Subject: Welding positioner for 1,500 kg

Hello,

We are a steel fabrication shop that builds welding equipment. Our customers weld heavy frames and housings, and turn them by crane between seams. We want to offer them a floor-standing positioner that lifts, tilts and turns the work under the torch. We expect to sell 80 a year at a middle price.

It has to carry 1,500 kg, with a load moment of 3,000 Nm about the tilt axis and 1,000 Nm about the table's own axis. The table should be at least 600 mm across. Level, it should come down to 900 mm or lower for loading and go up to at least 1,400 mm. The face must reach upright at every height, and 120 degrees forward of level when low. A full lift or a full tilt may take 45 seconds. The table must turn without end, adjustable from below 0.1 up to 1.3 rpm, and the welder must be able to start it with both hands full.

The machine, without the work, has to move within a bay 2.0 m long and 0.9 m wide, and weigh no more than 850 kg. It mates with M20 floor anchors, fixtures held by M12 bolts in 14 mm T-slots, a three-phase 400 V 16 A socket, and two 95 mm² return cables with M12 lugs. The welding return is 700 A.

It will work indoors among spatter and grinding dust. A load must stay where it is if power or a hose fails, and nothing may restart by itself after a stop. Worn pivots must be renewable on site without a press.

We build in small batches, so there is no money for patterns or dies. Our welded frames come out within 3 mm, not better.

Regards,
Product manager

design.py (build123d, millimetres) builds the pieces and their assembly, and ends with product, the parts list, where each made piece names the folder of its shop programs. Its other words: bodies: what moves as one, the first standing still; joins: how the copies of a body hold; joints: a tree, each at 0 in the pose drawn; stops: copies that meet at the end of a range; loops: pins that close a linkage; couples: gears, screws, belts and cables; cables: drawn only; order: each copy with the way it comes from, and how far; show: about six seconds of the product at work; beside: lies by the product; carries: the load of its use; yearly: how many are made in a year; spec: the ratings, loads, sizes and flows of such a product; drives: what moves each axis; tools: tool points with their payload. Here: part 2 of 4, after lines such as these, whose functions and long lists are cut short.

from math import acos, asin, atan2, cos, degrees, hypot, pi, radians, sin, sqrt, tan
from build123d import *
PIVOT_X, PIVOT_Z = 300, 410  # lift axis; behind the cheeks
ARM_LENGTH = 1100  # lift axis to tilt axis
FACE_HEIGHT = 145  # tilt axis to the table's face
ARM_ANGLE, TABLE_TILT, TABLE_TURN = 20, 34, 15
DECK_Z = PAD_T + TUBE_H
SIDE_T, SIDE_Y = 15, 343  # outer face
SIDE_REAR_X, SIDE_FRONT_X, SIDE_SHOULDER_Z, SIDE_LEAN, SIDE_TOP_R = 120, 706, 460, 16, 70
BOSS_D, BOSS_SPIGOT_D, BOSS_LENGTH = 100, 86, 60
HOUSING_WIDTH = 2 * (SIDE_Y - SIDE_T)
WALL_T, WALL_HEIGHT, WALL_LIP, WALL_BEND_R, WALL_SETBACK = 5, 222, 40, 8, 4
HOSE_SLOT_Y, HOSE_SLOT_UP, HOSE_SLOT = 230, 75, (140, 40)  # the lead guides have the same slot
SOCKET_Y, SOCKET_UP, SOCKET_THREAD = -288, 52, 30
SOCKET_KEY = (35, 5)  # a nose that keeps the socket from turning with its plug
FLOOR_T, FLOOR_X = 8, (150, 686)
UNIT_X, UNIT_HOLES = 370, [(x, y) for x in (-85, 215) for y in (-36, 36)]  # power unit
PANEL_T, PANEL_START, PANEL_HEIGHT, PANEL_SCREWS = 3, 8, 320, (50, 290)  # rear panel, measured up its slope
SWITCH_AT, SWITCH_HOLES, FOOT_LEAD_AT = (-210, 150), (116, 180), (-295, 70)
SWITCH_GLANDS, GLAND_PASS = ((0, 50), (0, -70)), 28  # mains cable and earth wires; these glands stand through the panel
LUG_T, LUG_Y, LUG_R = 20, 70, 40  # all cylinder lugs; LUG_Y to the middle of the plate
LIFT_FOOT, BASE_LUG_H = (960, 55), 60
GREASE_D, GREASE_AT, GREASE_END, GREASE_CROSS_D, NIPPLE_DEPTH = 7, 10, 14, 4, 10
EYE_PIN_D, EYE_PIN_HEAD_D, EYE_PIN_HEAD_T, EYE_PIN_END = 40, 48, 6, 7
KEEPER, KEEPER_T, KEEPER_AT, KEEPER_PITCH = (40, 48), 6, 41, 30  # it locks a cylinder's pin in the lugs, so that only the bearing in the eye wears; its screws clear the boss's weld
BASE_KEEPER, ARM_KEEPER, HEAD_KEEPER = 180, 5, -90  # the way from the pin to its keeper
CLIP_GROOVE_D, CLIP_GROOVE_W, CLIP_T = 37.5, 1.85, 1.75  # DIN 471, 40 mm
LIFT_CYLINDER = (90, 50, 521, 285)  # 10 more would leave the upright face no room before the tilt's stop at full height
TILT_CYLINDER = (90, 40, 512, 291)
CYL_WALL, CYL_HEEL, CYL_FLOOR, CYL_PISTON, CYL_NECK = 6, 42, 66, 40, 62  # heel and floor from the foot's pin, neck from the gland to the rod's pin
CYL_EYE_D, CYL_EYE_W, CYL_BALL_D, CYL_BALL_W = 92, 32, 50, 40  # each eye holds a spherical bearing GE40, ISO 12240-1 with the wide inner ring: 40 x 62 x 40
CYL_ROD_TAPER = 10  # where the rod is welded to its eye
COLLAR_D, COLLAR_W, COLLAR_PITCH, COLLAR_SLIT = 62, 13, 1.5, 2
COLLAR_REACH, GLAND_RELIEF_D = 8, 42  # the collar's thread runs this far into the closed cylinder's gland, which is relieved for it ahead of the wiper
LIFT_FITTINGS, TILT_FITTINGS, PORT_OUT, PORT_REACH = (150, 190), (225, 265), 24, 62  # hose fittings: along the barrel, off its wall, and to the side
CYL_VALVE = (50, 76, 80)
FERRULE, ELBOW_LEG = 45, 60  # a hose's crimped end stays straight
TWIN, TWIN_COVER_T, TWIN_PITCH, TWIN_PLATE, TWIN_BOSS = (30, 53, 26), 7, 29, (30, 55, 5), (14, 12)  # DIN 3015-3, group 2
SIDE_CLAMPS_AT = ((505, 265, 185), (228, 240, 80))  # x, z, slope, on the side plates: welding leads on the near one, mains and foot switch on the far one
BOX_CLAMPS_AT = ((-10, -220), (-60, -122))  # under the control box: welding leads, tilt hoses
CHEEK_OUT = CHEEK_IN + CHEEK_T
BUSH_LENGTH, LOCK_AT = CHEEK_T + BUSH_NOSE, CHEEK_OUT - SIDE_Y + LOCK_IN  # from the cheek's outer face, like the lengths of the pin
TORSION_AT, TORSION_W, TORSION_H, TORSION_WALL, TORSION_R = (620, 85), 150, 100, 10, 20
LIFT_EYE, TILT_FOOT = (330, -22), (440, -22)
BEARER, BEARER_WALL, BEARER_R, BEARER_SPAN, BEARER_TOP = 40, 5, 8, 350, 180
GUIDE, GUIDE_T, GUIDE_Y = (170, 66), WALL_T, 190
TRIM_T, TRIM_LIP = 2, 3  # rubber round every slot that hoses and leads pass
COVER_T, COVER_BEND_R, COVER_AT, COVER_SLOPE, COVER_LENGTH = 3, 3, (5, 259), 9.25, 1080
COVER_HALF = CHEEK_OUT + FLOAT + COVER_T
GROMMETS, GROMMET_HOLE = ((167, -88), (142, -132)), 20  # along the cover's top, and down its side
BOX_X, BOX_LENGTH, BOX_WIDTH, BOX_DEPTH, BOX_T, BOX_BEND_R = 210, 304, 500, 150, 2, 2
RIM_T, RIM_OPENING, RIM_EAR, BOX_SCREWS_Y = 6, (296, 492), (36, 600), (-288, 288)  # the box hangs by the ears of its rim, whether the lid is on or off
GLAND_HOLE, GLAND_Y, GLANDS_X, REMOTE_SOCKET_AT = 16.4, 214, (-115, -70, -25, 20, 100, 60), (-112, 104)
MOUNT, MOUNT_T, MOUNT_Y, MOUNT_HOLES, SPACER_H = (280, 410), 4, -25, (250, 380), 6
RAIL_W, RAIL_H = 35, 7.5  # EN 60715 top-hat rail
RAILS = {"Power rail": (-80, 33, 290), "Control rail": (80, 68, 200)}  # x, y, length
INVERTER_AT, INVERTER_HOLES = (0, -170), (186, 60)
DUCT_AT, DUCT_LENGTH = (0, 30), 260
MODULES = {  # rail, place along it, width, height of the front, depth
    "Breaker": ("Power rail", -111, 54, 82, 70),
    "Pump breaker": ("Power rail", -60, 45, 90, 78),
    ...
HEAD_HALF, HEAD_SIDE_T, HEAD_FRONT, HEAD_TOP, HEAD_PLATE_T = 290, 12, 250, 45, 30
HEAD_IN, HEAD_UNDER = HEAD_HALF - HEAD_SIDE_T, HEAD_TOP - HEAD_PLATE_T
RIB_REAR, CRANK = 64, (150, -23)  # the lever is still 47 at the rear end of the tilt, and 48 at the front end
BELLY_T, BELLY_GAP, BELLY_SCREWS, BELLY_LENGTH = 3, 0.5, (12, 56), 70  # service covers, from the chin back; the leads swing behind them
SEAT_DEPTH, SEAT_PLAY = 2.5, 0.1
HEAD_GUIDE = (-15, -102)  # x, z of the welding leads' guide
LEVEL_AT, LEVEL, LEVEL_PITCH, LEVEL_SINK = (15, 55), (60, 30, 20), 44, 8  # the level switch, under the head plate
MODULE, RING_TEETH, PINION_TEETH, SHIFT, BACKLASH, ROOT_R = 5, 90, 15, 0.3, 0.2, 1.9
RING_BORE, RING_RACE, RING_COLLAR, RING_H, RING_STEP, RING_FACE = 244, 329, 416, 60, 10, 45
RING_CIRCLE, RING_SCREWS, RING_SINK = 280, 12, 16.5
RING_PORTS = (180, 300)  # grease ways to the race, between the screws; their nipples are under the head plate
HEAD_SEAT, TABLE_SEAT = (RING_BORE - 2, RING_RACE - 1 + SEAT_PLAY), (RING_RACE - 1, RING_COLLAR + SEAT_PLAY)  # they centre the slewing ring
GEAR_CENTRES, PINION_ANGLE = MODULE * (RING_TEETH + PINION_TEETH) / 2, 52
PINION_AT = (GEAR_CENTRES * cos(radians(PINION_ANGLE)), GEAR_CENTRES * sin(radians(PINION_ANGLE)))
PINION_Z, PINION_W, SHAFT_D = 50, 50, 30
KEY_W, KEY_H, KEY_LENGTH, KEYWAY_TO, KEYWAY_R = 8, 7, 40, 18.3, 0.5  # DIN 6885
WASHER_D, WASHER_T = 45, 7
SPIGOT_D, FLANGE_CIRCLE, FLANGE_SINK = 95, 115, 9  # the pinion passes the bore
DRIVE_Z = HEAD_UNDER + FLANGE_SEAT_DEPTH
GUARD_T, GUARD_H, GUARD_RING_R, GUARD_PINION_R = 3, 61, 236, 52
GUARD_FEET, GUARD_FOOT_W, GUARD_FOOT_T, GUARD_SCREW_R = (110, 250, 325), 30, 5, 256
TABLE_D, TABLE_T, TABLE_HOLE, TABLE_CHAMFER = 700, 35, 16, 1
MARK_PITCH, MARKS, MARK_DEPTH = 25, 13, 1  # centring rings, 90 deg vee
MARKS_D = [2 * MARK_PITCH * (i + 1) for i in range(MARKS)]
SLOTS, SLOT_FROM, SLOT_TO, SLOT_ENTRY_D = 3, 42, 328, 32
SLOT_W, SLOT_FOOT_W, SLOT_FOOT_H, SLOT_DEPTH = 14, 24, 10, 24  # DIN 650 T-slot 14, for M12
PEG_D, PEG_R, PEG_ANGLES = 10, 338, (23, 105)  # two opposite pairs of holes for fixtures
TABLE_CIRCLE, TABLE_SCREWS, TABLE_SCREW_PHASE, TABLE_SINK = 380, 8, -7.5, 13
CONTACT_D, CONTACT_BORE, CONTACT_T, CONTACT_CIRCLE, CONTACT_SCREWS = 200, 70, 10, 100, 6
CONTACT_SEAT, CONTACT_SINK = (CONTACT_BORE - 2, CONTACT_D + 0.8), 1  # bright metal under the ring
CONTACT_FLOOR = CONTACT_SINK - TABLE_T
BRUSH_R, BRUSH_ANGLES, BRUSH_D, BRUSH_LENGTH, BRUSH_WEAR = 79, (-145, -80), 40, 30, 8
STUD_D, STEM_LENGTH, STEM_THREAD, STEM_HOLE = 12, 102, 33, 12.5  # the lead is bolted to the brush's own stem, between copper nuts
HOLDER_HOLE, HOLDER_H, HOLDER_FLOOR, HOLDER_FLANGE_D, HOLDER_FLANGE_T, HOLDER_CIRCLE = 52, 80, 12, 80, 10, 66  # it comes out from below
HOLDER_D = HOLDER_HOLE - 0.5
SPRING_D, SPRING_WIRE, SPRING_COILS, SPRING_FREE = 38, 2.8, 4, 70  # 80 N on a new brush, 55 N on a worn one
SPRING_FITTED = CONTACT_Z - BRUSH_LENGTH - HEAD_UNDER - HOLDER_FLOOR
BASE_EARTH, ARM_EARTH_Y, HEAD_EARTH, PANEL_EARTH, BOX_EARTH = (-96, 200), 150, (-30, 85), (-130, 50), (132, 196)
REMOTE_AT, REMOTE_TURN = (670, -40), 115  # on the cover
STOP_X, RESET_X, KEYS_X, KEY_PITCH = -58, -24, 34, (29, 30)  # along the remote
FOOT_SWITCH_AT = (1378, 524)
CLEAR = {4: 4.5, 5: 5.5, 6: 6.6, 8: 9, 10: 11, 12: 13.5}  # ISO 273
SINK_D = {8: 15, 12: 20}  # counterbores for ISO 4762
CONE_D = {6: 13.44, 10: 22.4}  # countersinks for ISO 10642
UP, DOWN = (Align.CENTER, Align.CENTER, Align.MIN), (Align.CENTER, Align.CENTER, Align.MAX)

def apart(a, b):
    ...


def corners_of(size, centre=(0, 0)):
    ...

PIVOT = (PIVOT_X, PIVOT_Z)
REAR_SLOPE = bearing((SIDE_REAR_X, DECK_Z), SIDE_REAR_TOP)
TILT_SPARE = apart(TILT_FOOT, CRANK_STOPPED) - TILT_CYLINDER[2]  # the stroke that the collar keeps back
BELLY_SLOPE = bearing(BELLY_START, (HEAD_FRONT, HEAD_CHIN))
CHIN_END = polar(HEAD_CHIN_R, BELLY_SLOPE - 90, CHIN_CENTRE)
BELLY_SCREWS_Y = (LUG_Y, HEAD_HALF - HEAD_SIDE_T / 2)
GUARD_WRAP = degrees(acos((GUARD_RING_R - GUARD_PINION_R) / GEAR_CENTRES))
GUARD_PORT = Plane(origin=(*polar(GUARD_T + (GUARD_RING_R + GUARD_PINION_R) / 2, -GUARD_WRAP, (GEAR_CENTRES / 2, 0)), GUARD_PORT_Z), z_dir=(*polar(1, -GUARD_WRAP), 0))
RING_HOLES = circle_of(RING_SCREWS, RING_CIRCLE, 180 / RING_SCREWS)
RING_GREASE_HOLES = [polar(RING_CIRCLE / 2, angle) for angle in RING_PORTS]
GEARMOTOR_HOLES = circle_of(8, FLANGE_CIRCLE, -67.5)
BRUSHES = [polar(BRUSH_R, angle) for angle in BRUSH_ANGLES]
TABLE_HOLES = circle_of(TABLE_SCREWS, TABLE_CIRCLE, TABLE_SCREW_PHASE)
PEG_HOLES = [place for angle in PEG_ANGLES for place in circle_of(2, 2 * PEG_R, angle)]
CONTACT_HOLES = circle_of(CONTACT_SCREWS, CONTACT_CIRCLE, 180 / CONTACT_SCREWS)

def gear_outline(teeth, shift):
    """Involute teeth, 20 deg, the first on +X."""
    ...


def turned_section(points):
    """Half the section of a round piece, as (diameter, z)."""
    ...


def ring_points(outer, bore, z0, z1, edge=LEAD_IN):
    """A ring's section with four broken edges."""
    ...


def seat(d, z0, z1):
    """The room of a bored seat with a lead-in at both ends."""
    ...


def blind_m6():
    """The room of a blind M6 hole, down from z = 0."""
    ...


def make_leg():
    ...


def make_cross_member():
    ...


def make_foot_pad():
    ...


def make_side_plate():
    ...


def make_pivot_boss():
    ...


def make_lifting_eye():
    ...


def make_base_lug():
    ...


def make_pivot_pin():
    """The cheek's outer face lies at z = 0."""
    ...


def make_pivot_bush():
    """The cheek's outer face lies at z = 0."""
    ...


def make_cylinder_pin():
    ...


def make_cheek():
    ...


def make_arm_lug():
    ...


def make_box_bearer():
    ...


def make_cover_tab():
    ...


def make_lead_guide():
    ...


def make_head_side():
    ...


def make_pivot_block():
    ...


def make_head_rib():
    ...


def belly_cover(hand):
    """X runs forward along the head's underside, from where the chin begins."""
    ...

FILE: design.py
def make_far_service_cover():
    return belly_cover(1)


def make_near_service_cover():
    return belly_cover(-1)


def make_gear_guard():
    """X points from the ring's centre to the pinion."""
    with BuildPart() as guard:
        with BuildSketch():
            for grow, mode in ((GUARD_T, Mode.ADD), (0, Mode.SUBTRACT)):
                with BuildLine(mode=Mode.PRIVATE) as loop:
                    big = CenterArc((0, 0), GUARD_RING_R + grow, GUARD_WRAP, 360 - 2 * GUARD_WRAP)
                    small = CenterArc((GEAR_CENTRES, 0), GUARD_PINION_R + grow, -GUARD_WRAP, 2 * GUARD_WRAP)
                    Line(big @ 1, small @ 0)
                    Line(small @ 1, big @ 0)
                make_face(loop.edges(), mode=mode)
        extrude(amount=GUARD_H, dir=(0, 0, 1))
        with Locations(GUARD_PORT):
            Hole(GROMMET_HOLE / 2, 2 * GUARD_T)
    return guard.part


def make_guard_foot():
    with BuildPart() as foot:
        with BuildSketch():
            SlotOverall(3 * GUARD_FOOT_W, GUARD_FOOT_W, align=(Align.CENTER, Align.CENTER))
            with Locations((GUARD_FOOT_W / 2, 0)):
                Rectangle(2 * GUARD_FOOT_W, GUARD_FOOT_W, align=(Align.MAX, Align.CENTER), mode=Mode.INTERSECT)
            with Locations((-GUARD_SCREW_R, 0)):
                Circle(GUARD_RING_R + GUARD_T, mode=Mode.SUBTRACT)
            Circle(CLEAR[6] / 2, mode=Mode.SUBTRACT)
        extrude(amount=GUARD_FOOT_T)
    return foot.part


def make_pinion():
    with BuildPart() as pinion:
        extrude(gear_outline(PINION_TEETH, SHIFT), PINION_W, dir=(0, 0, 1))
        roots = pinion.edges().filter_by(Axis.Z).group_by(lambda e: round(hypot(e.center().X, e.center().Y), 1))[0]
        fillet(roots, ROOT_R)
        add(seat(SHAFT_D, 0, PINION_W), mode=Mode.SUBTRACT)
        with BuildSketch():
            RectangleRounded(KEYWAY_TO, KEY_W, KEYWAY_R, align=(Align.MIN, Align.CENTER))
        extrude(amount=PINION_W, mode=Mode.SUBTRACT)
    return pinion.part


def make_end_washer():
    with BuildPart() as washer:
        Cylinder(WASHER_D / 2, WASHER_T, align=UP)
        chamfer(washer.edges().sort_by(Axis.Z)[-1], 1)
        with Locations((0, 0, WASHER_T)):
            CounterSinkHole(CLEAR[10] / 2, CONE_D[10] / 2, counter_sink_angle=90)
    return washer.part


# ---------------------------------------------------------------- faceplate and welding return

def make_faceplate():
    """The face lies at z = 0."""
    marks = [p for d in MARKS_D for p in ((d - 2 * MARK_DEPTH, 0), (d, -MARK_DEPTH), (d + 2 * MARK_DEPTH, 0))]
    floor = SEAT_DEPTH - TABLE_T
    with BuildPart() as table:
        revolve(turned_section([
            (TABLE_HOLE, 0), *marks, (TABLE_D - 2 * TABLE_CHAMFER, 0), (TABLE_D, -TABLE_CHAMFER), (TABLE_D, -TABLE_T),
            (TABLE_SEAT[1], -TABLE_T), (TABLE_SEAT[1], floor), (TABLE_SEAT[0], floor), (TABLE_SEAT[0], -TABLE_T),
            (CONTACT_SEAT[1], -TABLE_T), (CONTACT_SEAT[1], CONTACT_FLOOR), (CONTACT_SEAT[0], CONTACT_FLOOR), (CONTACT_SEAT[0], -TABLE_T),
            (TABLE_HOLE, -TABLE_T)]), Axis.Z)
        for width, height in ((SLOT_W, SLOT_DEPTH), (SLOT_FOOT_W, SLOT_FOOT_H)):
            with BuildSketch(Plane.XY.offset(-SLOT_DEPTH)), PolarLocations((SLOT_FROM + SLOT_TO) / 2, SLOTS):
                SlotCenterToCenter(SLOT_TO - SLOT_FROM, width)
            extrude(amount=height, mode=Mode.SUBTRACT)
        with PolarLocations(SLOT_TO, SLOTS):
            Cylinder(SLOT_ENTRY_D / 2, SLOT_DEPTH, align=DOWN, mode=Mode.SUBTRACT)
        with Locations(*TABLE_HOLES):
            CounterBoreHole(CLEAR[12] / 2, SINK_D[12] / 2, TABLE_SINK)
        with Locations(*PEG_HOLES):
            Hole(PEG_D / 2)
        with Locations(*[Location((*p, CONTACT_FLOOR), (180, 0, 0)) for p in CONTACT_HOLES]):
            add(blind_m6(), mode=Mode.SUBTRACT)
    return table.part


def contact_outline():
    with BuildSketch() as outline:
        Circle(CONTACT_D / 2)
        Circle(CONTACT_BORE / 2, mode=Mode.SUBTRACT)
    return outline.sketch


def make_contact_ring():
    with BuildPart() as ring:
        extrude(contact_outline(), CONTACT_T)
        with Locations((0, 0, CONTACT_T)), Locations(*CONTACT_HOLES):
            CounterSinkHole(CLEAR[6] / 2, CONE_D[6] / 2, counter_sink_angle=90)
    return ring.part


def make_brush_holder():
    with BuildPart() as holder:
        revolve(turned_section([
            (STEM_HOLE, -HOLDER_FLANGE_T), (HOLDER_FLANGE_D, -HOLDER_FLANGE_T), (HOLDER_FLANGE_D, 0), (HOLDER_D, 0), (HOLDER_D, HOLDER_H - 1), (HOLDER_D - 2, HOLDER_H),
            (BRUSH_D + 2, HOLDER_H), (BRUSH_D, HOLDER_H - 1), (BRUSH_D, HOLDER_FLOOR), (STEM_HOLE, HOLDER_FLOOR)]), Axis.Z)
        with PolarLocations(HOLDER_CIRCLE / 2, 2):
            Hole(CLEAR[6] / 2)
    return holder.part


def make_brush_spring():
    with BuildPart() as spring:
        Cylinder(SPRING_D / 2, SPRING_FITTED, align=UP)
        Hole(SPRING_D / 2 - SPRING_WIRE)
    return spring.part


# ---------------------------------------------------------------- bought units, to catalogue sizes; but for remote and foot switch

def cylinder_eye():
    """With its spherical bearing as one."""
    with BuildPart() as eye:
        Cylinder(CYL_EYE_D / 2, CYL_EYE_W, rotation=(90, 0, 0))
        Cylinder(CYL_BALL_D / 2, CYL_BALL_W, rotation=(90, 0, 0))
        chamfer(eye.edges().filter_by(GeomType.CIRCLE).group_by(SortBy.RADIUS)[-1], 2)
    return eye.part


def hose_elbow(reach):
    """G1/4; it stands on z = 0, and its ferrule points to +X."""
    with BuildPart() as elbow:
        with BuildSketch():
            RegularPolygon(11, 6)
        extrude(amount=16)
        Cylinder(7, reach, align=UP)
        with Locations((0, 0, reach)):
            Box(20, 20, 20)
            Cylinder(9, ELBOW_LEG, rotation=(0, 90, 0), align=UP)
    return elbow.part


def cylinder_barrel(sizes, fittings, elbows_y=(), relief=0):
    """Z along the stroke from the foot pin; the load-holding valve stands on +X."""
    bore, rod, closed, stroke = sizes
    r, top = bore / 2 + CYL_WALL, closed - CYL_NECK
    with BuildPart() as barrel:
        revolve(turned_section([
            (0, CYL_HEEL), (2 * r - 8, CYL_HEEL), (2 * r, CYL_HEEL + 4), (2 * r, top - 14), (2 * r - 8, top - 12), (2 * r - 8, top - 2), (2 * r - 12, top), (rod + 0.1, top),
            (rod + 0.1, CYL_FLOOR + CYL_PISTON + stroke), (bore, CYL_FLOOR + CYL_PISTON + stroke), (bore, CYL_FLOOR), (0, CYL_FLOOR)]), Axis.Z)
        if relief:
            with Locations((0, 0, top - relief)):
                Cylinder(GLAND_RELIEF_D / 2, relief, align=UP, mode=Mode.SUBTRACT)
        add(cylinder_eye())
        Cylinder(EYE_PIN_D / 2, CYL_BALL_W, rotation=(90, 0, 0), mode=Mode.SUBTRACT)
        with Locations((r + 20, 0, sum(fittings) / 2)):
            Box(*CYL_VALVE)
        with Locations(*[(r + 45, y, sum(fittings) / 2) for y in (-18, 18)]):  # counterbalance cartridges, each with a screw for lowering by hand
            Cylinder(11, 24, rotation=(0, 90, 0))
            Cylinder(5, 48, rotation=(0, 90, 0))
        for y, z in zip(elbows_y, fittings):
            with Locations(Plane(origin=(r + PORT_OUT, -CYL_VALVE[1] / 2, z), x_dir=(0, 0, -1), z_dir=(0, -1, 0))):
                add(hose_elbow(-y - CYL_VALVE[1] / 2))
        if not elbows_y:
            with BuildSketch(Plane.XZ), Locations(*[(r + PORT_OUT, z) for z in fittings]):  # straight G1/4 hose fittings
                RegularPolygon(11, 6)
            extrude(amount=PORT_REACH, dir=(0, 1, 0))
        port = CYL_FLOOR + CYL_PISTON + stroke - 10
        with Locations((r - 1, 28, fittings[1])):  # pipe to the rod end
            Cylinder(5, port - fittings[1], align=UP)
        with Locations((r - 8, 28, port)):
            Box(24, 20, 22)
        with Locations((r + 10, 0, CYL_FLOOR)):  # port at the foot end, and its pipe from the valve
            Box(28, 28, 30, align=UP)
            Cylinder(5, fittings[0] - CYL_FLOOR, align=UP)
    return barrel.part


def cylinder_rod(sizes):
    """Drawn in the closed position."""
    bore, rod, closed, _ = sizes
    end = closed - CYL_EYE_D / 2
    with BuildPart() as ram:
        revolve(turned_section([(0, CYL_FLOOR), (bore - 0.1, CYL_FLOOR), (bore - 0.1, CYL_FLOOR + CYL_PISTON), (rod, CYL_FLOOR + CYL_PISTON),
                                (rod, end), (CYL_EYE_W - 6, end + CYL_ROD_TAPER), (0, end + CYL_ROD_TAPER)]), Axis.Z)
        with Locations((0, 0, closed)):
            add(cylinder_eye())
            Cylinder(EYE_PIN_D / 2, CYL_BALL_W, rotation=(90, 0, 0), mode=Mode.SUBTRACT)
    return ram.part


def make_stop_collar():
    """A slit nut on the thread behind the rod's eye, drawn with its clamp screw as one; the face that meets the barrel lies at z = 0."""
    bore = TILT_CYLINDER[1]
    with BuildPart() as collar:
        revolve(turned_section(ring_points(COLLAR_D, bore, 0, COLLAR_W, 0.5)), Axis.Z)
        Box(COLLAR_D, COLLAR_SLIT, COLLAR_W, align=(Align.MIN, Align.CENTER, Align.MIN), mode=Mode.SUBTRACT)
        with Locations(Plane(origin=((COLLAR_D + bore) / 4, -6, COLLAR_W / 2), z_dir=(0, -1, 0))):
            Cylinder(9.5 / 2, COLLAR_D, align=UP, mode=Mode.SUBTRACT)
            add(cap_screw(5, 16))
    return collar.part


LEVEL_PLUG = (15, 40)  # M12, keyed


def make_level_switch():
    """It lies on z = 0, and is drawn with its plug as one."""
    with BuildPart() as switch:
        Box(*LEVEL, align=UP)
        fillet(switch.edges().filter_by(Axis.Z), 4)
        with Locations((0, 0, LEVEL[2])):
            with GridLocations(LEVEL_PITCH, 0, 2, 1):
                CounterBoreHole(CLEAR[4] / 2, 8.5 / 2, LEVEL_SINK)
            Cylinder(LEVEL_PLUG[0] / 2, LEVEL_PLUG[1], align=UP)
        chamfer(switch.edges().sort_by(Axis.Z)[-1], 3)
    return switch.part


BALL_D, RACE_Z = 22, (RING_H + RING_STEP) / 2


def make_inner_ring():
    """The fixed ring of the slewing bearing, with its row of balls drawn as one."""
    with BuildPart() as ring:
        revolve(turned_section(ring_points(RING_RACE - 1, RING_BORE, 0, RING_H)), Axis.Z)
        with Locations((0, 0, RACE_Z)):
            Torus(RING_RACE / 2, BALL_D / 2)
        with Locations((0, 0, RING_H)), Locations(*RING_HOLES):
            CounterBoreHole(CLEAR[12] / 2, SINK_D[12] / 2, RING_SINK)
        with Locations(*[Location((*place, RACE_Z), (0, 0, angle)) for place, angle in zip(RING_GREASE_HOLES, RING_PORTS)]):
            with Locations((0, 0, GREASE_D / 2)):
                Cylinder(GREASE_D / 2, RING_H, align=DOWN, mode=Mode.SUBTRACT)
            Cylinder(GREASE_CROSS_D / 2, RING_RACE - RING_CIRCLE, rotation=(0, 90, 0), align=UP, mode=Mode.SUBTRACT)
    return ring.part


def make_toothed_ring():
    top = RING_STEP + RING_H
    with BuildPart() as ring:
        with Locations((0, 0, RING_STEP)):
            add(extrude(gear_outline(RING_TEETH, -SHIFT), RING_FACE, dir=(0, 0, 1), mode=Mode.PRIVATE))
        revolve(turned_section([(0, RING_STEP), (RING_COLLAR, RING_STEP), (RING_COLLAR, top - 1), (RING_COLLAR - 2, top), (0, top)]), Axis.Z)
        Hole((RING_RACE + 1) / 2)
        with Locations((0, 0, RACE_Z)):
            Torus(RING_RACE / 2, BALL_D / 2 + 0.05, mode=Mode.SUBTRACT)
        with Locations((0, 0, top)), Locations(*TABLE_HOLES):
            Cylinder(12 / 2, 28, align=DOWN, mode=Mode.SUBTRACT)
    return ring.part


MOTOR_AXIS, MOTOR_GLAND = (-8, -75), (-186, -100, -75)  # y, z; and where the cable enters


def make_gearmotor():
    """Helical-worm gearmotor with brake; the mounting face lies at z = 0, the motor points to -X."""
    with BuildPart() as unit:
        with BuildSketch(Plane.XY.offset(-14)):
            with Locations((-10, 0)):
                RectangleRounded(150, 122, 30)
        extrude(amount=-108)
        fillet(unit.edges().group_by(Axis.Z)[0], 14)
        Cylinder(65, 14, align=DOWN)
        Cylinder((SPIGOT_D - 0.05) / 2, 4, align=UP)
        with Locations(Plane(origin=(-85, *MOTOR_AXIS), z_dir=(-1, 0, 0))):
            Cylinder(66, 14, align=UP)
            Cylinder(56, 150, align=UP)
            with Locations((0, 0, 20)), PolarLocations(60, 24):
                Box(14, 3, 125, align=UP)
            with Locations((0, 0, 150)):
                Cylinder(69, 84, align=UP)
        fillet(unit.edges().group_by(Axis.X)[0], 16)
        with Locations((MOTOR_GLAND[0] + 56, MOTOR_GLAND[1] + 14, MOTOR_GLAND[2])):
            Box(76, 60, 76)
        with Locations(MOTOR_GLAND):
            Cylinder(11, 20, rotation=(0, 90, 0), align=UP)
        with Locations((0, 0, 4)):
            Cylinder(40.1 / 2, 104, align=DOWN, mode=Mode.SUBTRACT)
        with Locations((0, 0, -40)):
            Cylinder(90.2 / 2, 30.2, align=DOWN, mode=Mode.SUBTRACT)
        with Locations(*GEARMOTOR_HOLES):
            Cylinder(8 / 2, 20, align=DOWN, mode=Mode.SUBTRACT)
    return unit.part


SHAFT_SHOULDER = PINION_Z - DRIVE_Z
SHAFT_END = SHAFT_SHOULDER + PINION_W - 1


def make_output_shaft():
    seat_d = SHAFT_D - 0.01
    with BuildPart() as shaft:
        revolve(turned_section([(0, -99), (40, -99), (40, -70.1), (90, -70.1), (90, -40.1), (40, -40.1), (40, SHAFT_SHOULDER), (seat_d, SHAFT_SHOULDER),
                                (seat_d, SHAFT_END - 1), (seat_d - 2, SHAFT_END), (10, SHAFT_END), (10, SHAFT_END - 22), (0, SHAFT_END - 22)]), Axis.Z)
        with BuildSketch(Plane.YZ.offset(SHAFT_D / 2 - 4)), Locations((0, SHAFT_SHOULDER + PINION_W / 2)):
            SlotOverall(KEY_LENGTH, KEY_W, rotation=90)
        extrude(amount=KEY_H, mode=Mode.SUBTRACT)
    return shaft.part


def make_key():
    with BuildPart() as key:
        with BuildSketch(Plane.YZ):
            SlotOverall(KEY_LENGTH, KEY_W, rotation=90)
        extrude(amount=KEY_H)
        chamfer(key.edges().group_by(Axis.X)[-1], 0.4)
    return key.part


UNIT_FOOT_T, UNIT_AXIS_Z, VALVES_X, VALVE_DECK, PORT_Y, PORT_Z = 6, 115, (124, 176), 110, 74, 70

TILT_PORTS_X, TILT_PORTS_Y, TILT_PORTS_Z = -125, 14, (PORT_Z, PORT_Z + TWIN_PITCH)  # elbows on the manifold's rear face, which point to the near side
VALVE_HOLES = corners_of((32, 40.5))  # ISO 4401-03
PUMP_FACE, PUMP_HALF, PUMP_FLANGE_T, TIE_DEPTH = (136, 172), 50, 8, 16
JUNCTION, JUNCTION_AT, JUNCTION_SCREWS = (40, 52, 60), (201, 0, 75), ((-34, 75), (34, 75))  # on the end of the subplate
TIE_HOLES = corners_of((112, 148), (0, UNIT_AXIS_Z))  # x, z of the bolts through motor, block and tank


PUMP_AXIS = Plane(origin=(0, 0, UNIT_AXIS_Z), z_dir=(0, 1, 0), x_dir=(1, 0, 0))
TANK, TANK_LENGTH, TANK_WALL, TANK_MOUTH, TANK_END = 190, 250, 2, 116, 20
SEAL_D, SEAL_CORD, SEAL_GROOVE_W, SEAL_GROOVE_DEPTH = 122, 3, 4, 2.3  # O-ring round the mouth, squeezed 23%


def pump_gear(play=0):
    return turned_section([(0, -112 - play), (12 + play, -112 - play), (12 + play, -98 - play), (34 + play, -98 - play), (34 + play, -76 + play),
                           (12 + play, -76 + play), (12 + play, -24 - play), (32 + play, -24 - play), (32 + play, 11.5), (0, 11.5)])


def pump_rotor(play=0):
    return turned_section([(0, 12), (19 + play, 12), (19 + play, 100 - play), (76 + play, 100 - play), (76 + play, 200 + play),
                           (19 + play, 200 + play), (19 + play, 280 + play), (0, 280 + play)])


def tie_holes(d, y0, y1):
    with BuildPart() as holes:
        with BuildSketch(Plane.XZ.offset(-y0)), Locations(*TIE_HOLES):
            Circle(d / 2)
        extrude(amount=y0 - y1)
    return holes.part


def make_pump_block():
    """Foot, pump manifold with relief valve and return filter, and the ISO 4401-03 subplate."""
    with BuildPart() as block:
        with BuildSketch(), Locations((65, 0)):
            RectangleRounded(330, 96, 10)
        extrude(amount=UNIT_FOOT_T)
        with Locations(*UNIT_HOLES):
            Hole(CLEAR[8] / 2)
        Box(90, 80, UNIT_AXIS_Z, align=UP)
        with Locations((0, 0, UNIT_AXIS_Z)):
            Box(PUMP_FACE[0], 2 * PUMP_HALF, PUMP_FACE[1])
        with Locations((133, 0, VALVE_DECK)):
            Box(136, 2 * PUMP_HALF, 75, align=DOWN)
        add(tie_holes(CLEAR[8], PUMP_HALF, -PUMP_HALF), mode=Mode.SUBTRACT)
        with Locations(PUMP_AXIS):
            with Locations((0, 8, -PUMP_HALF)):  # gear pump
                Box(62, 76, 76, align=DOWN)
            with Locations((0, 34, -PUMP_HALF)):  # suction pipe and strainer
                Cylinder(8, 130, align=DOWN)
                with Locations((0, 0, -130)):
                    Cylinder(22, 50, align=DOWN)
            with Locations((-44, 10, -PUMP_HALF)):  # return pipe
                Cylinder(6, 200, align=DOWN)
            Cylinder(23, PUMP_HALF, align=UP, mode=Mode.SUBTRACT)
            add(revolve(pump_gear(0.1), Axis.Z, mode=Mode.PRIVATE), mode=Mode.SUBTRACT)
        with BuildSketch(Plane.YZ.offset(JUNCTION_AT[0])), Locations(*JUNCTION_SCREWS):
            Circle(4 / 2)
        extrude(amount=-8, mode=Mode.SUBTRACT)
        with Locations(*[(x, 0, VALVE_DECK) for x in VALVES_X]), Locations(*VALVE_HOLES):
            Cylinder(5 / 2, 12, align=DOWN, mode=Mode.SUBTRACT)
        with Locations((-30, 0, UNIT_AXIS_Z + PUMP_FACE[1] / 2)):
            Cylinder(26, 45, align=UP)
        with Locations((35, 0, UNIT_AXIS_Z + PUMP_FACE[1] / 2)):
            Cylinder(11, 35, align=UP)
        with BuildSketch(Plane.XZ), Locations(*[(x, PORT_Z) for x in VALVES_X]):  # G1/4 fittings of the lift hoses
            RegularPolygon(11, 6)
        extrude(amount=PORT_Y, dir=(0, 1, 0))
        with Locations(*[Plane(origin=(-PUMP_FACE[0] / 2, TILT_PORTS_Y, z), x_dir=(0, -1, 0), z_dir=(-1, 0, 0)) for z in TILT_PORTS_Z]):
            add(hose_elbow(-TILT_PORTS_X - PUMP_FACE[0] / 2))
    return block.part


TANG = (6, 12)  # the coupling of motor and pump: width and length


def make_pump_shaft():
    with BuildPart() as shaft:
        revolve(pump_gear(), Axis.Z)
        with Locations((0, 0, -0.5)):
            Box(TANG[0] + 0.05, 40, TANG[1], align=UP, mode=Mode.SUBTRACT)
    return shaft.part


def make_pump_rotor():
    with BuildPart() as rotor:
        revolve(pump_rotor(), Axis.Z)
        Box(TANG[0], 16, TANG[1], align=UP)
    return rotor.part


def make_junction_box():
    """It hangs on its back at x = 0; the leads enter through its top."""
    with BuildPart() as box:
        Box(*JUNCTION, align=(Align.MIN, Align.CENTER, Align.CENTER))
        fillet(box.edges().filter_by(Axis.X), 4)
        with BuildSketch(Plane.YZ):
            SlotCenterToCenter(2 * JUNCTION_SCREWS[1][0], 12)
            with Locations(*[(y, 0) for y, _ in JUNCTION_SCREWS]):
                Circle(CLEAR[4] / 2, mode=Mode.SUBTRACT)
        extrude(amount=1)
    return box.part


def make_oil_tank():
    with BuildPart() as tank:
        with BuildSketch(Plane.XZ.offset(PUMP_HALF)), Locations((0, UNIT_AXIS_Z)):
            RectangleRounded(TANK, TANK, 25)
        extrude(amount=TANK_LENGTH)
        fillet(tank.edges().group_by(Axis.Y)[0], 12)
        with BuildSketch(Plane.XZ.offset(PUMP_HALF + TANK_END)), Locations((0, UNIT_AXIS_Z)):
            RectangleRounded(TANK - 2 * TANK_WALL, TANK - 2 * TANK_WALL, 25 - TANK_WALL)
        extrude(amount=TANK_LENGTH - TANK_END - 8, mode=Mode.SUBTRACT)
        with Locations(PUMP_AXIS):
            Cylinder(TANK_MOUTH / 2, PUMP_HALF + TANK_END, align=DOWN, mode=Mode.SUBTRACT)
        with BuildSketch(PUMP_AXIS.offset(-PUMP_HALF)):
            Circle((SEAL_D + SEAL_CORD + SEAL_GROOVE_W) / 2)
            Circle((SEAL_D + SEAL_CORD - SEAL_GROOVE_W) / 2, mode=Mode.SUBTRACT)
        extrude(amount=-SEAL_GROOVE_DEPTH, mode=Mode.SUBTRACT)
        with Locations((-45, -95, UNIT_AXIS_Z + TANK / 2)):  # filler with breather
            Cylinder(14, 14, align=UP)
            with Locations((0, 0, 14)):
                Cylinder(22, 18, align=UP)
        add(tie_holes(8, -PUMP_HALF, -PUMP_HALF - TIE_DEPTH), mode=Mode.SUBTRACT)
    return tank.part


PUMP_GLAND = (-62, 135, 212)


def make_pump_motor():
    with BuildPart() as motor:
        with Locations(Plane(origin=(0, PUMP_HALF, UNIT_AXIS_Z), z_dir=(0, 1, 0))):
            Cylinder(62, 30, align=UP)
            with Locations((0, 0, 30)):
                Cylinder(66, 150, align=UP)
                with PolarLocations(70, 24):
                    Box(14, 3, 145, align=UP)
            with Locations((0, 0, 180)):
                Cylinder(78, 65, align=UP)
        fillet(motor.edges().group_by(Axis.Y)[-1], 18)
        with Locations((0, PUMP_GLAND[1], PUMP_GLAND[2] - 8)):
            Box(84, 84, 60)
        with Locations(PUMP_GLAND):
            Cylinder(11, 22, rotation=(0, 90, 0), align=UP)
        with BuildSketch(Plane.XZ.offset(-PUMP_HALF)), Locations((0, UNIT_AXIS_Z)):
            RectangleRounded(*PUMP_FACE, 12)
        extrude(amount=-PUMP_FLANGE_T)
        add(tie_holes(CLEAR[8], PUMP_HALF + PUMP_FLANGE_T, PUMP_HALF), mode=Mode.SUBTRACT)
        with Locations(PUMP_AXIS):
            add(revolve(pump_rotor(0.1), Axis.Z, mode=Mode.PRIVATE), mode=Mode.SUBTRACT)
    return motor.part


SOLENOID_Y, SOLENOID_PLUG = 62, 78


def make_solenoid_valve():
    with BuildPart() as valve:
        Box(46, 68, 48, align=UP)
        with Locations((0, 0, 25)):
            Cylinder(22, 180, rotation=(90, 0, 0))
            Cylinder(13, 206, rotation=(90, 0, 0))
        with Locations(*[(0, side * SOLENOID_Y, SOLENOID_PLUG) for side in (-1, 1)]):
            Box(28, 28, 40, align=DOWN)
        with Locations((0, 0, 48)), Locations(*VALVE_HOLES):
            CounterBoreHole(CLEAR[5] / 2, 4.7, 6)
    return valve.part


SWITCH_CASE, FLANGE_T, GLAND_THREAD = (96, 220, 80), 4, 8


def make_main_switch():
    """The inlet is wired to the switch inside this case; only the switched cable and the earth wires leave it, by glands in its back."""
    with BuildPart() as switch:
        with BuildSketch():
            RectangleRounded(SWITCH_HOLES[0] + 16, SWITCH_CASE[1], 6)
        extrude(amount=FLANGE_T)
        with BuildSketch():
            RectangleRounded(*SWITCH_CASE[:2], 6)
        extrude(amount=SWITCH_CASE[2])
        with Locations(*corners_of(SWITCH_HOLES)):
            Hole(CLEAR[5] / 2)
        with Locations(*SWITCH_GLANDS):
            Cylinder(16 / 2, GLAND_THREAD + 2, align=UP, mode=Mode.SUBTRACT)
    return switch.part


def make_mains_inlet():
    with BuildPart() as inlet:
        with BuildSketch():
            RectangleRounded(75, 75, 7)
        extrude(amount=FLANGE_T)
        revolve(turned_section([(0, 0), (62, 0), (62, 45), (56, 45), (56, 8), (0, 8)]), Axis.Z)
        with PolarLocations(13.25, 5):
            Cylinder(2.5, 42, align=UP)
    return inlet.part


RING_TERMINAL = (18, 0, 3)  # where the wire leaves it


def make_ring_terminal():
    with BuildPart() as tag:
        with BuildSketch():
            Circle(4)
            Rectangle(10, 4, align=(Align.MIN, Align.CENTER))
        extrude(amount=1)
        with Locations(RING_TERMINAL):
            Cylinder(3, 11, rotation=(0, 90, 0), align=DOWN)
        Hole(4.3 / 2)
    return tag.part


def make_switch_knob():
    with BuildPart() as knob:
        Cylinder(30, 10, align=UP)
        with BuildSketch():
            SlotOverall(56, 14)
        extrude(amount=30)
    return knob.part


SOCKET_FRONT, SOCKET_BODY, SOCKET_BACK, SOCKET_COLLAR, SOCKET_STUD = 10, 26, 40, 28, 24


def make_welding_socket():
    """A copper bolt of 20 in an insulating bush; two lugs are bolted on the collar at each end. The wall's face lies at z = 0."""
    with BuildPart() as socket:
        revolve(turned_section([
            (0, -SOCKET_FRONT - SOCKET_STUD), (STUD_D, -SOCKET_FRONT - SOCKET_STUD), (STUD_D, -SOCKET_FRONT), (SOCKET_COLLAR, -SOCKET_FRONT),
            (SOCKET_COLLAR, -7), (38, -7), (38, 0), (SOCKET_THREAD, 0), (SOCKET_THREAD, SOCKET_BODY), (SOCKET_COLLAR, SOCKET_BODY),
            (SOCKET_COLLAR, SOCKET_BACK), (STUD_D, SOCKET_BACK), (STUD_D, SOCKET_BACK + SOCKET_STUD), (0, SOCKET_BACK + SOCKET_STUD)]), Axis.Z)
        Box(SOCKET_KEY[0] / 2, SOCKET_KEY[1], 3, align=(Align.MIN, Align.CENTER, Align.MIN))
    return socket.part


def make_terminal_nut():
    """It clamps the lugs of the welding set's return cables."""
    with BuildPart() as cap:
        revolve(turned_section([(0, 0), (32, 0), (32, 10), (24, 14), (0, 14)]), Axis.Z)
        with BuildSketch():
            RegularPolygon(12, 6, major_radius=False)
        extrude(amount=SOCKET_STUD + 4)
        Cylinder(STUD_D / 2, SOCKET_STUD + 2, align=UP, mode=Mode.SUBTRACT)
    return cap.part


LUG_PALM, LUG_REACH, LUG_BARREL = 4, 62, 22


def make_cable_lug():
    """DIN 46235, 95 mm2, M12; the barrel points to +X."""
    with BuildPart() as lug:
        with BuildSketch():
            Circle(14)
            Rectangle(30, 22, align=(Align.MIN, Align.CENTER))
        extrude(amount=LUG_PALM)
        with Locations((26, 0, LUG_BARREL / 2)):
            Cylinder(LUG_BARREL / 2, LUG_REACH - 26, rotation=(0, 90, 0), align=UP)
        Hole(13 / 2)
    return lug.part


def make_brush():
    with BuildPart() as brush:
        Cylinder((BRUSH_D - 0.1) / 2, BRUSH_LENGTH, align=UP)
        chamfer(brush.edges().sort_by(Axis.Z)[-1], 1)
        Cylinder(STUD_D / 2, STEM_LENGTH, align=DOWN)
        chamfer(brush.edges().sort_by(Axis.Z)[0], 1)
    return brush.part


REMOTE = (170, 70, 38)
MAGNET, MAGNETS_X = (20, 3), (-45, 45)  # neodymium, about 35 N each through the paint: the remote of 8 N stays on at 56 deg, and tips off with 35 N
REMOTE_LEAD = (REMOTE[0] / 2 + 24, 0, 20)


def make_remote():
    with BuildPart() as remote:
        Box(*REMOTE, align=UP)
        fillet(remote.edges().filter_by(Axis.Z), 14)
        fillet(remote.edges().group_by(Axis.Z)[-1], 5)
        with Locations(REMOTE_LEAD):
            Cylinder(10, 30, rotation=(0, 90, 0), align=DOWN)
        with Locations(*[(x, 0) for x in MAGNETS_X]):
            Cylinder(MAGNET[0] / 2 + 0.05, MAGNET[1], align=UP, mode=Mode.SUBTRACT)
    return remote.part


def make_magnet():
    with BuildPart() as magnet:
        Cylinder(MAGNET[0] / 2, MAGNET[1], align=UP)
    return magnet.part


PLUG_D, PLUG_THREAD, PLUG_SEAT, PLUG_END, REMOTE_SOCKET_BACK = 18.5, 16, 2, 50, 14  # IEC 61076-2-106; the plug passes the grommet's hole


def make_remote_socket():
    """The outer face of the box lies at z = 0."""
    with BuildPart() as socket:
        revolve(turned_section([(0, -REMOTE_SOCKET_BACK), (12, -REMOTE_SOCKET_BACK), (12, -8), (16, -8), (16, 0), (22, 0), (22, PLUG_SEAT),
                                (PLUG_THREAD, PLUG_SEAT), (PLUG_THREAD, PLUG_SEAT + 7), (0, PLUG_SEAT + 7)]), Axis.Z)
    return socket.part


def make_remote_plug():
    with BuildPart() as plug:
        revolve(turned_section([(0, PLUG_SEAT + 7), (PLUG_THREAD, PLUG_SEAT + 7), (PLUG_THREAD, PLUG_SEAT), (PLUG_D, PLUG_SEAT), (PLUG_D, 16), (17, 17),
                                (17, PLUG_END - 8), (13, PLUG_END), (0, PLUG_END)]), Axis.Z)
    return plug.part


def make_remote_keys():
    """Up, down, tilt forward, tilt back, direction and speed."""
    with BuildPart() as keys:
        with BuildSketch():
            RectangleRounded(88, 56, 6)
        extrude(amount=1)
        with GridLocations(*KEY_PITCH, 3, 2):
            Cylinder(11, 7, align=UP)
        with Locations((KEY_PITCH[0], KEY_PITCH[1] / 2, 0)):
            Cylinder(8, 18, align=UP)
        with Locations((KEY_PITCH[0], -KEY_PITCH[1] / 2, 0)):
            Box(22, 5, 17, align=UP)
    return keys.part


def make_stop_button():
    with BuildPart() as button:
        revolve(turned_section([(0, 0), (26, 0), (26, 12), (38, 14), (38, 20), (28, 25), (0, 26)]), Axis.Z)
    return button.part


def make_reset_button():
    """It lies below its bezel, so that nothing presses it by chance"""
    with BuildPart() as button:
        revolve(turned_section([(0, 0), (18, 0), (18, 6), (17, 7), (14, 7), (14, 5), (0, 5)]), Axis.Z)
    return button.part


HOOD = (170, 116, 100)


def make_foot_switch():
    """Its hood opens toward +X."""
    with BuildPart() as hood:
        with BuildSketch(Plane.XZ):
            Polygon((-HOOD[0] / 2 - 20, 0), (HOOD[0] / 2, 0), (HOOD[0] / 2, HOOD[2]), (20 - HOOD[0] / 2, HOOD[2]), (-HOOD[0] / 2 - 20, 50), align=None)
        extrude(amount=HOOD[1] / 2, both=True)
        fillet([e for e in hood.edges() if e.center().Z > 1 and e.center().X < HOOD[0] / 2 - 1], 16)
        offset(amount=-4, openings=hood.faces().sort_by(Axis.X)[-1])
    return hood.part


def make_pedal():
    with BuildPart() as pedal:
        with BuildSketch(Plane.XZ):
            Polygon((-80, 0), (70, 0), (70, 18), (-40, 40), (-80, 40), align=None)
        extrude(amount=36, both=True)
    return pedal.part


def rail(length):
    with BuildPart() as bar:
        with BuildSketch(Plane.XZ):
            half = [(13.5, 0), (13.5, RAIL_H - 1), (RAIL_W / 2, RAIL_H - 1), (RAIL_W / 2, RAIL_H), (12.5, RAIL_H), (12.5, 1)]
            Polygon(*half, *[(-x, y) for x, y in reversed(half)], align=None)
        extrude(amount=length / 2, both=True)
        with GridLocations(0, length - 16, 1, 2):
            Hole(CLEAR[4] / 2)
    return bar.part


def rail_module(name):
    """Switchgear with a clip foot, a shoulder with terminals on each side, and a raised front."""
    _, _, width, height, depth = MODULES[name]
    with BuildPart() as module:
        with BuildSketch(Plane.XZ):
            half = [(RAIL_W / 2, RAIL_H), (RAIL_W / 2, RAIL_H - 1), (RAIL_W / 2 - 0.6, RAIL_H - 1), (RAIL_W / 2, RAIL_H - 3), (RAIL_W / 2 + 1.2, RAIL_H - 3),
                    (RAIL_W / 2 + 1.2, RAIL_H + 12), (RAIL_W / 2 + 3, RAIL_H + 12), (RAIL_W / 2 + 3, RAIL_H), (height / 2, RAIL_H),
                    (height / 2, depth - 14), (height / 2 - 16, depth - 14), (height / 2 - 16, depth), ]
            Polygon(*half, *[(-x, y) for x, y in reversed(half)], align=None)
        extrude(amount=width / 2, both=True)
        with Locations((0, 0, depth - 14)), GridLocations(height - 16, 14, 2, width // 15):
            Cylinder(3, 4, align=DOWN, mode=Mode.SUBTRACT)
    return module.part


INVERTER = (170, 83, 120)


def make_inverter():
    with BuildPart() as inverter:
        Box(INVERTER_HOLES[0] + 12, INVERTER[1], 1, align=UP)
        Box(*INVERTER, align=UP)
        with Locations(*corners_of(INVERTER_HOLES)):
            Hole(CLEAR[4] / 2)
        with Locations((0, 0, 6)), GridLocations(0, 8, 1, 9):  # heat sink
            Box(INVERTER[0], 5, 30, align=UP, mode=Mode.SUBTRACT)
        with Locations((-35, 0, INVERTER[2])):  # keypad
            Box(60, 56, 3, align=UP)
    return inverter.part


def make_wiring_duct():
    with BuildPart() as duct:
        Box(30, DUCT_LENGTH, 40, align=UP)
        with Locations((0, 0, 1)):
            Box(27, DUCT_LENGTH, 40, align=UP, mode=Mode.SUBTRACT)
        with Locations((0, 0, 12)), GridLocations(0, 20, 1, DUCT_LENGTH // 20 - 1):
            Box(30, 8, 40, align=UP, mode=Mode.SUBTRACT)
        with GridLocations(0, DUCT_LENGTH - 40, 1, 2):
            Hole(CLEAR[4] / 2)
    return duct.part


# ---------------------------------------------------------------- standard parts

def screw(d, length, head, key, key_top):
    with BuildPart() as bolt:
        revolve(turned_section([(0, -length), (d - 1, -length), (d, 0.5 - length), *head, (0, key_top)]), Axis.Z)
        with BuildSketch(Plane.XY.offset(key_top)):
            RegularPolygon(key / 2, 6, major_radius=False)
        extrude(amount=-0.35 * d, mode=Mode.SUBTRACT)
    return bolt.part


def cap_screw(d, length):
    head, key = {4: (7, 3), 5: (8.5, 4), 6: (10, 5), 8: (13, 6), 12: (18, 10)}[d]
    return screw(d, length, [(d, 0), (head, 0), (head, 0.9 * d), (head - 0.2 * d, d)], key, d)


def button_screw(d, length):
    head, key, h = {4: (7.6, 2.5, 2.2), 5: (9.5, 3, 2.75), 6: (10.5, 4, 3.3), 8: (14, 5, 4.4)}[d]
    return screw(d, length, [(d, 0), (head, 0), (head, 0.15 * h), (0.9 * head, 0.4 * h), (0.7 * head, 0.75 * h), (0.46 * head, h)], key, h)


def sunk_screw(d, length):
    return screw(d, length, [(d, (d - CONE_D[d]) / 2), (CONE_D[d], 0)], {6: 4, 10: 6}[d], 0)


def nut(d, flats, h):
    with BuildPart() as hexagon:
        with BuildSketch():
            RegularPolygon(flats / 2, 6, major_radius=False)
            Circle(d / 2, mode=Mode.SUBTRACT)
        extrude(amount=h)
    return hexagon.part


def lock_nut(d, flats, h, over):
    """ISO 10511: the nylon ring stands on the hexagon."""
    with BuildPart() as locking:
        add(nut(d, flats, h))
        Cylinder(0.45 * flats, over, align=UP)
        Hole(d / 2)
    return locking.part


def plain_washer(bore, outer, t):
    with BuildPart() as washer:
        Cylinder(outer / 2, t, align=UP)
        Hole(bore / 2)
    return washer.part


def make_circlip():
    with BuildPart() as clip:
        with BuildSketch():
            with Locations((-1, 0)):
                Circle(CLIP_GROOVE_D / 2 + 3.4)
            with Locations((CLIP_GROOVE_D / 2 + 2, 0)):
                RectangleRounded(8, 18, 3)
            Circle(CLIP_GROOVE_D / 2, mode=Mode.SUBTRACT)
            Rectangle(40, 3, align=(Align.MIN, Align.CENTER), mode=Mode.SUBTRACT)
            with Locations(*[(CLIP_GROOVE_D / 2 + 3, y) for y in (-5, 5)]):
                Circle(1.25, mode=Mode.SUBTRACT)
        extrude(amount=CLIP_T)
    return clip.part


def make_grease_nipple():
    with BuildPart() as nipple:
        revolve(turned_section([(0, -5.5), (8, -5.5), (8, 0), (6, 3), (4.8, 5), (6.5, 7), (4.5, 9.5), (0, 9.5)]), Axis.Z)
        with BuildSketch():
            RegularPolygon(4.5, 6, major_radius=False)
        extrude(amount=3)
    return nipple.part


def make_gland():
    with BuildPart() as gland:
        revolve(turned_section([(10, -8), (16, -8), (16, 0), (15.2, 3.5), (15.2, 5.5), (21.2, 5.5), (21.2, 19), (15.2, 25), (10, 25)]), Axis.Z)
        add(nut(12, 19, 3.5))
    return gland.part


def grommet(bore):
    """For a 20 mm hole in 3 mm sheet, whose outer face lies at z = 0."""
    with BuildPart() as rubber:
        revolve(turned_section([(bore, -7), (GROMMET_HOLE, -7), (GROMMET_HOLE + 3, -3), (GROMMET_HOLE, -3), (GROMMET_HOLE, 0), (30, 0), (30, 4), (20, 9), (bore, 9)]), Axis.Z)
    return rubber.part


def make_edge_trim():
    """A rubber channel, laid round a slot in a plate that stands on z = 0."""
    with BuildPart() as trim:
        with BuildSketch(Plane.XY.offset(-TRIM_T)):
            SlotOverall(HOSE_SLOT[0] + 2 * TRIM_LIP, HOSE_SLOT[1] + 2 * TRIM_LIP)
            SlotOverall(HOSE_SLOT[0] - 2 * TRIM_T, HOSE_SLOT[1] - 2 * TRIM_T, mode=Mode.SUBTRACT)
        extrude(amount=WALL_T + 2 * TRIM_T)
        with BuildSketch():
            Rectangle(*GUIDE)
            SlotOverall(*HOSE_SLOT, mode=Mode.SUBTRACT)
        extrude(amount=WALL_T, mode=Mode.SUBTRACT)
    return trim.part


TWIN_AXIS, TWIN_TOP = TWIN_PLATE[2] + TWIN[2] / 2, TWIN_PLATE[2] + TWIN[2] + TWIN_COVER_T


def make_clamp_plate():
    with BuildPart() as plate:
        Box(*TWIN_PLATE, align=UP)
        Cylinder(TWIN_BOSS[0] / 2, TWIN_BOSS[1], align=UP)
        Hole(8 / 2)
    return plate.part


def twin_clamp(*bores):
    """Both halves and the cover plate as one, as they stand on the weld plate; the bores run along X."""
    with BuildPart() as clamp:
        with Locations((0, 0, TWIN_PLATE[2])):
            Box(*TWIN[:2], TWIN[2] + TWIN_COVER_T, align=UP)
        chamfer(clamp.edges().group_by(Axis.Z)[-1], 4)
        for side, d in zip((-1, 1), bores):
            with Locations((0, side * TWIN_PITCH / 2, TWIN_AXIS)):
                Cylinder(d / 2, TWIN[0], rotation=(0, 90, 0), mode=Mode.SUBTRACT)
        Cylinder(TWIN_BOSS[0] / 2 + 0.2, TWIN_BOSS[1] + 0.5, align=UP, mode=Mode.SUBTRACT)
        Hole(CLEAR[8] / 2)
    return clamp.part


def make_tank_seal():
    with BuildPart() as seal:
        Torus((SEAL_D + SEAL_CORD) / 2, SEAL_CORD / 2)
    return seal.part


# ---------------------------------------------------------------- places

ARM = Pos(PIVOT_X, 0, PIVOT_Z) * Rot(0, -ARM_ANGLE, 0)
HEAD = ARM * Pos(ARM_LENGTH, 0, 0) * Rot(0, ARM_ANGLE + TABLE_TILT, 0)
TABLE = HEAD * Pos(0, 0, FACE_HEIGHT) * Rot(0, 0, TABLE_TURN)
COVER = ARM * Pos(COVER_AT[0], 0, COVER_AT[1]) * Rot(0, COVER_SLOPE, 0)
BOX = ARM * Pos(BOX_X, 0, BEARER_TOP - BOX_DEPTH)
GEAR = BOX * Pos(0, 0, BOX_T + SPACER_H + MOUNT_T)
LID_SEAT = BOX * Pos(0, 0, BOX_DEPTH + RIM_T)
BASE = Location()
UNIT = Pos(UNIT_X, 0, DECK_Z + FLOOR_T)
WALL = Pos(SIDE_FRONT_X - WALL_SETBACK, 0, DECK_Z + WALL_T * sin(radians(SIDE_LEAN))) * Rot(0, -90 - SIDE_LEAN, 0)
PANEL = Plane(origin=(SIDE_REAR_X, 0, DECK_Z), x_dir=(0, -1, 0), z_dir=(-sin(radians(REAR_SLOPE)), 0, cos(radians(REAR_SLOPE)))).location
SWITCH = PANEL * Pos(*SWITCH_AT, PANEL_T)
EARTHS = [  # under screws: base, the arm's rear and front, head
    UNIT * Pos(*BASE_EARTH, 0) * Rot(0, 0, 180), ARM * Pos(TORSION_AT[0] - TORSION_W / 2, ARM_EARTH_Y, TORSION_AT[1]) * Rot(0, -90, 0) * Rot(0, 0, 180),
    ARM * Pos(TORSION_AT[0] + TORSION_W / 2, ARM_EARTH_Y, TORSION_AT[1]) * Rot(0, 90, 0), HEAD * Pos(*HEAD_EARTH, HEAD_UNDER) * Rot(0, 180, 0)]
NUT_EARTHS = [PANEL * Pos(*PANEL_EARTH, 0) * Rot(0, 180, 0), BOX * Pos(*BOX_EARTH, BOX_T) * Rot(0, 0, 90)]
BOX_BOND = BOX * Pos(*BOX_EARTH, 0) * Rot(180, 0, 0)
GUARD = HEAD * Pos(0, 0, HEAD_TOP) * Rot(0, 0, PINION_ANGLE)
SOCKET = WALL * Pos(SOCKET_UP, SOCKET_Y, 0)
DRIVE = HEAD * Pos(*PINION_AT, DRIVE_Z)
RING_Z = HEAD_TOP - SEAT_DEPTH
RING_LEAD = (TABLE_TURN - PINION_ANGLE) % (360 / RING_TEETH)  # from the line of centres to the ring's next tooth
SHAFT = DRIVE * Rot(0, 0, PINION_ANGLE + 180 + 180 / PINION_TEETH - RING_LEAD * RING_TEETH / PINION_TEETH)
BELLY = HEAD * Pos(CHIN_END[0], 0, CHIN_END[1]) * Rot(0, -BELLY_SLOPE, 0) * Pos(0, 0, -BELLY_T)
REMOTE_PLACE = COVER * Pos(*REMOTE_AT, COVER_T) * Rot(0, 0, REMOTE_TURN)
FOOT = Pos(*FOOT_SWITCH_AT, 0)
SIDES = (-1, 1)
FLIP = Rot(180, 0, 0)


def at(frame, *point):
    return [round(v, 3) for v in (frame * Pos(*point)).position]


def way(frame, *direction):
    return [round(v, 6) for v in (frame * Pos(*direction)).position - frame.position]


def upright(y, t):
    """A flat piece that stands along the frame, with its middle at y."""
    return Pos(0, y + t / 2, 0) * Rot(90, 0, 0)


def inward(x, y, z):
    """A round piece that lies across the frame, and points from y toward the middle."""
    return Pos(x, y, z) * Rot(90 if y > 0 else -90, 0, 0)


def across(x, z):
    """A tube that lies across the frame."""
    return Pos(x, 0, z) * Rot(0, 0, 90)


def cylinder_place(foot, eye):
    return Pos(*foot) * Rot(0, degrees(atan2(eye[0] - foot[0], eye[2] - foot[2])), 0)


PINS = [Pos(LIFT_FOOT[0], 0, LIFT_FOOT[1]), ARM * Pos(LIFT_EYE[0], 0, LIFT_EYE[1]), ARM * Pos(TILT_FOOT[0], 0, TILT_FOOT[1]), HEAD * Pos(CRANK[0], 0, CRANK[1])]
PIN_AT = [tuple(place.position) for place in PINS]
LIFT, TILT = cylinder_place(*PIN_AT[:2]), cylinder_place(*PIN_AT[2:])
LIFT_OUT = (Vector(PIN_AT[1]) - Vector(PIN_AT[0])).length - LIFT_CYLINDER[2]
TILT_OUT = (Vector(PIN_AT[3]) - Vector(PIN_AT[2])).length - TILT_CYLINDER[2]
PIVOT_BUSHES = [ARM * inward(x, side * CHEEK_OUT, 0) for x in (0, ARM_LENGTH) for side in SIDES]
PIVOT_PINS = [axis * inward(0, side * CHEEK_OUT, 0) for axis in (Pos(PIVOT_X, 0, PIVOT_Z) * Rot(0, 180, 0), HEAD * Rot(0, -90, 0)) for side in SIDES]  # X points to the cross screw
LOCK_SCREWS = [place * Pos(r, 0, LOCK_AT) * Rot(0, 90, 0) for place, r in zip(PIVOT_PINS, [BOSS_D / 2] * 2 + [HEAD_TOP] * 2)]
LUG_BOSSES = [place * inward(0, side * (LUG_Y - LUG_T / 2), 0) for place in PINS for side in SIDES]
EYE_PINS = [place * inward(0, -LUG_Y - LUG_T / 2, 0) * Rot(0, 0, -turn) for place, turn in zip(PINS, (BASE_KEEPER, ARM_KEEPER, ARM_KEEPER, HEAD_KEEPER))]
KEEPERS = [place * Pos(KEEPER_AT, 0, 0) * FLIP for place in EYE_PINS]
COLLAR_Z = TILT_CYLINDER[2] - CYL_NECK - TILT_SPARE  # on the rod
LEVEL_PLACE = HEAD * Pos(*LEVEL_AT, HEAD_UNDER) * FLIP
GLANDS = [BOX * Pos(x, GLAND_Y, 0) * FLIP for x in GLANDS_X]
FOOT_GLAND = PANEL * Pos(*FOOT_LEAD_AT, PANEL_T)
MAINS_GLANDS = [SWITCH * Pos(*place, 0) * FLIP for place in SWITCH_GLANDS]
CLAMPS = [*[Plane(origin=(x, side * HOUSING_WIDTH / 2, z), z_dir=(0, -side, 0), x_dir=(cos(radians(slope)), 0, sin(radians(slope)))).location
            for side, (x, z, slope) in zip(SIDES, SIDE_CLAMPS_AT)],
          *[BOX * Pos(*place, 0) * FLIP for place in BOX_CLAMPS_AT]]
REMOTE_SOCKET = BOX * Pos(REMOTE_SOCKET_AT[0], -BOX_WIDTH / 2, REMOTE_SOCKET_AT[1]) * Rot(90, 0, 0)
LANE_N, HEAD_LANE_Y = TORSION_AT[1] - (TORSION_H + GUIDE[1]) / 2, GUIDE[1] / 2 - HEAD_IN  # the middle of the guides
GUIDES = [*[ARM * Pos(TORSION_AT[0], side * GUIDE_Y, LANE_N) * Rot(0, 0, 90) * upright(0, GUIDE_T) for side in SIDES],
          HEAD * Pos(HEAD_GUIDE[0], HEAD_LANE_Y, HEAD_GUIDE[1]) * Rot(0, 0, 180)]
PANEL_SEATS = [PANEL * Pos(side * (SIDE_Y - SIDE_T / 2), up, PANEL_T) for side in SIDES for up in PANEL_SCREWS]
BELLY_SEATS = [BELLY * Pos(-back, side * y, 0) * FLIP for side in SIDES for back in BELLY_SCREWS for y in BELLY_SCREWS_Y]
COVER_GROMMETS = [COVER * Pos(x, -COVER_HALF, z) * Rot(90, 0, 0) for x, z in GROMMETS]
HOLDERS = [HEAD * Rot(0, 0, angle) * Pos(BRUSH_R, 0, HEAD_UNDER) for angle in BRUSH_ANGLES]
STEM_NUTS = [HEAD * Pos(*place, HEAD_UNDER - HOLDER_FLANGE_T - BRUSH_WEAR) * Rot(0, 0, -90) * FLIP for place in BRUSHES]
NUT_H, WASHER_H = 10.8, 1.6  # M12 nuts; M6 and M8 washers
BRUSH_LUGS = [place * Pos(0, 0, NUT_H) for place in STEM_NUTS]
SOCKET_LUGS = [SOCKET * Pos(0, 0, SOCKET_BACK + LUG_PALM) * Rot(turn, 0, 0) for turn in (180, 0)]  # back to back


def module_place(name):
    x, y, _ = RAILS[MODULES[name][0]]
    return GEAR * Pos(x, y + MODULES[name][1], 0)


def swing(frame_arm, crank, sizes, out, spare=0):
    def angle(length):
        return degrees(acos((frame_arm**2 + crank**2 - length**2) / (2 * frame_arm * crank)))
    return [angle(sizes[2] + travel) - angle(sizes[2] + out) for travel in (spare, sizes[3])]


LIFT_RANGE = swing(apart(PIVOT, LIFT_FOOT), hypot(*LIFT_EYE), LIFT_CYLINDER, LIFT_OUT)
TILT_RANGE = sorted(-a for a in swing(apart((ARM_LENGTH, 0), TILT_FOOT), hypot(*CRANK), TILT_CYLINDER, TILT_OUT, TILT_SPARE))

if __name__ == "__main__":
    leg, cross_member, foot_pad, side_plate, pivot_boss = make_leg(), make_cross_member(), make_foot_pad(), make_side_plate(), make_pivot_boss()
    lifting_eye, base_lug, cheek, arm_lug = make_lifting_eye(), make_base_lug(), make_cheek(), make_arm_lug()
    box_bearer, cover_tab, lead_guide, head_side, head_rib = make_box_bearer(), make_cover_tab(), make_lead_guide(), make_head_side(), make_head_rib()
    pivot_block, guard_foot, pivot_pin, pivot_bush, cylinder_pin = make_pivot_block(), make_guard_foot(), make_pivot_pin(), make_pivot_bush(), make_cylinder_pin()
    holder, spring, brush, edge_trim, blind_grommet = make_brush_holder(), make_brush_spring(), make_brush(), make_edge_trim(), grommet(0)
    valve, cable_lug, circlip, nipple, gland = make_solenoid_valve(), make_cable_lug(), make_circlip(), make_grease_nipple(), make_gland()

    sunk_m6, button_m4, button_m5, button_m6, button_m8 = sunk_screw(6, 20), button_screw(4, 6), button_screw(5, 10), button_screw(6, 12), button_screw(8, 12)
    earth_bolt, switch_screw, holder_screw, nut_m4, nut_m5 = button_screw(4, 12), button_screw(5, 16), button_screw(6, 20), lock_nut(4, 7, 3.2, 5), lock_nut(5, 8, 4.7, 6.2)
    unit_screw, flange_screw, ring_screw, table_screw, spacer_screw = cap_screw(8, 16), cap_screw(8, 35), cap_screw(12, 65), cap_screw(12, 40), cap_screw(5, 20)
    nut_m12, gland_nut = nut(12, 18, NUT_H), nut(16, 22, 5)
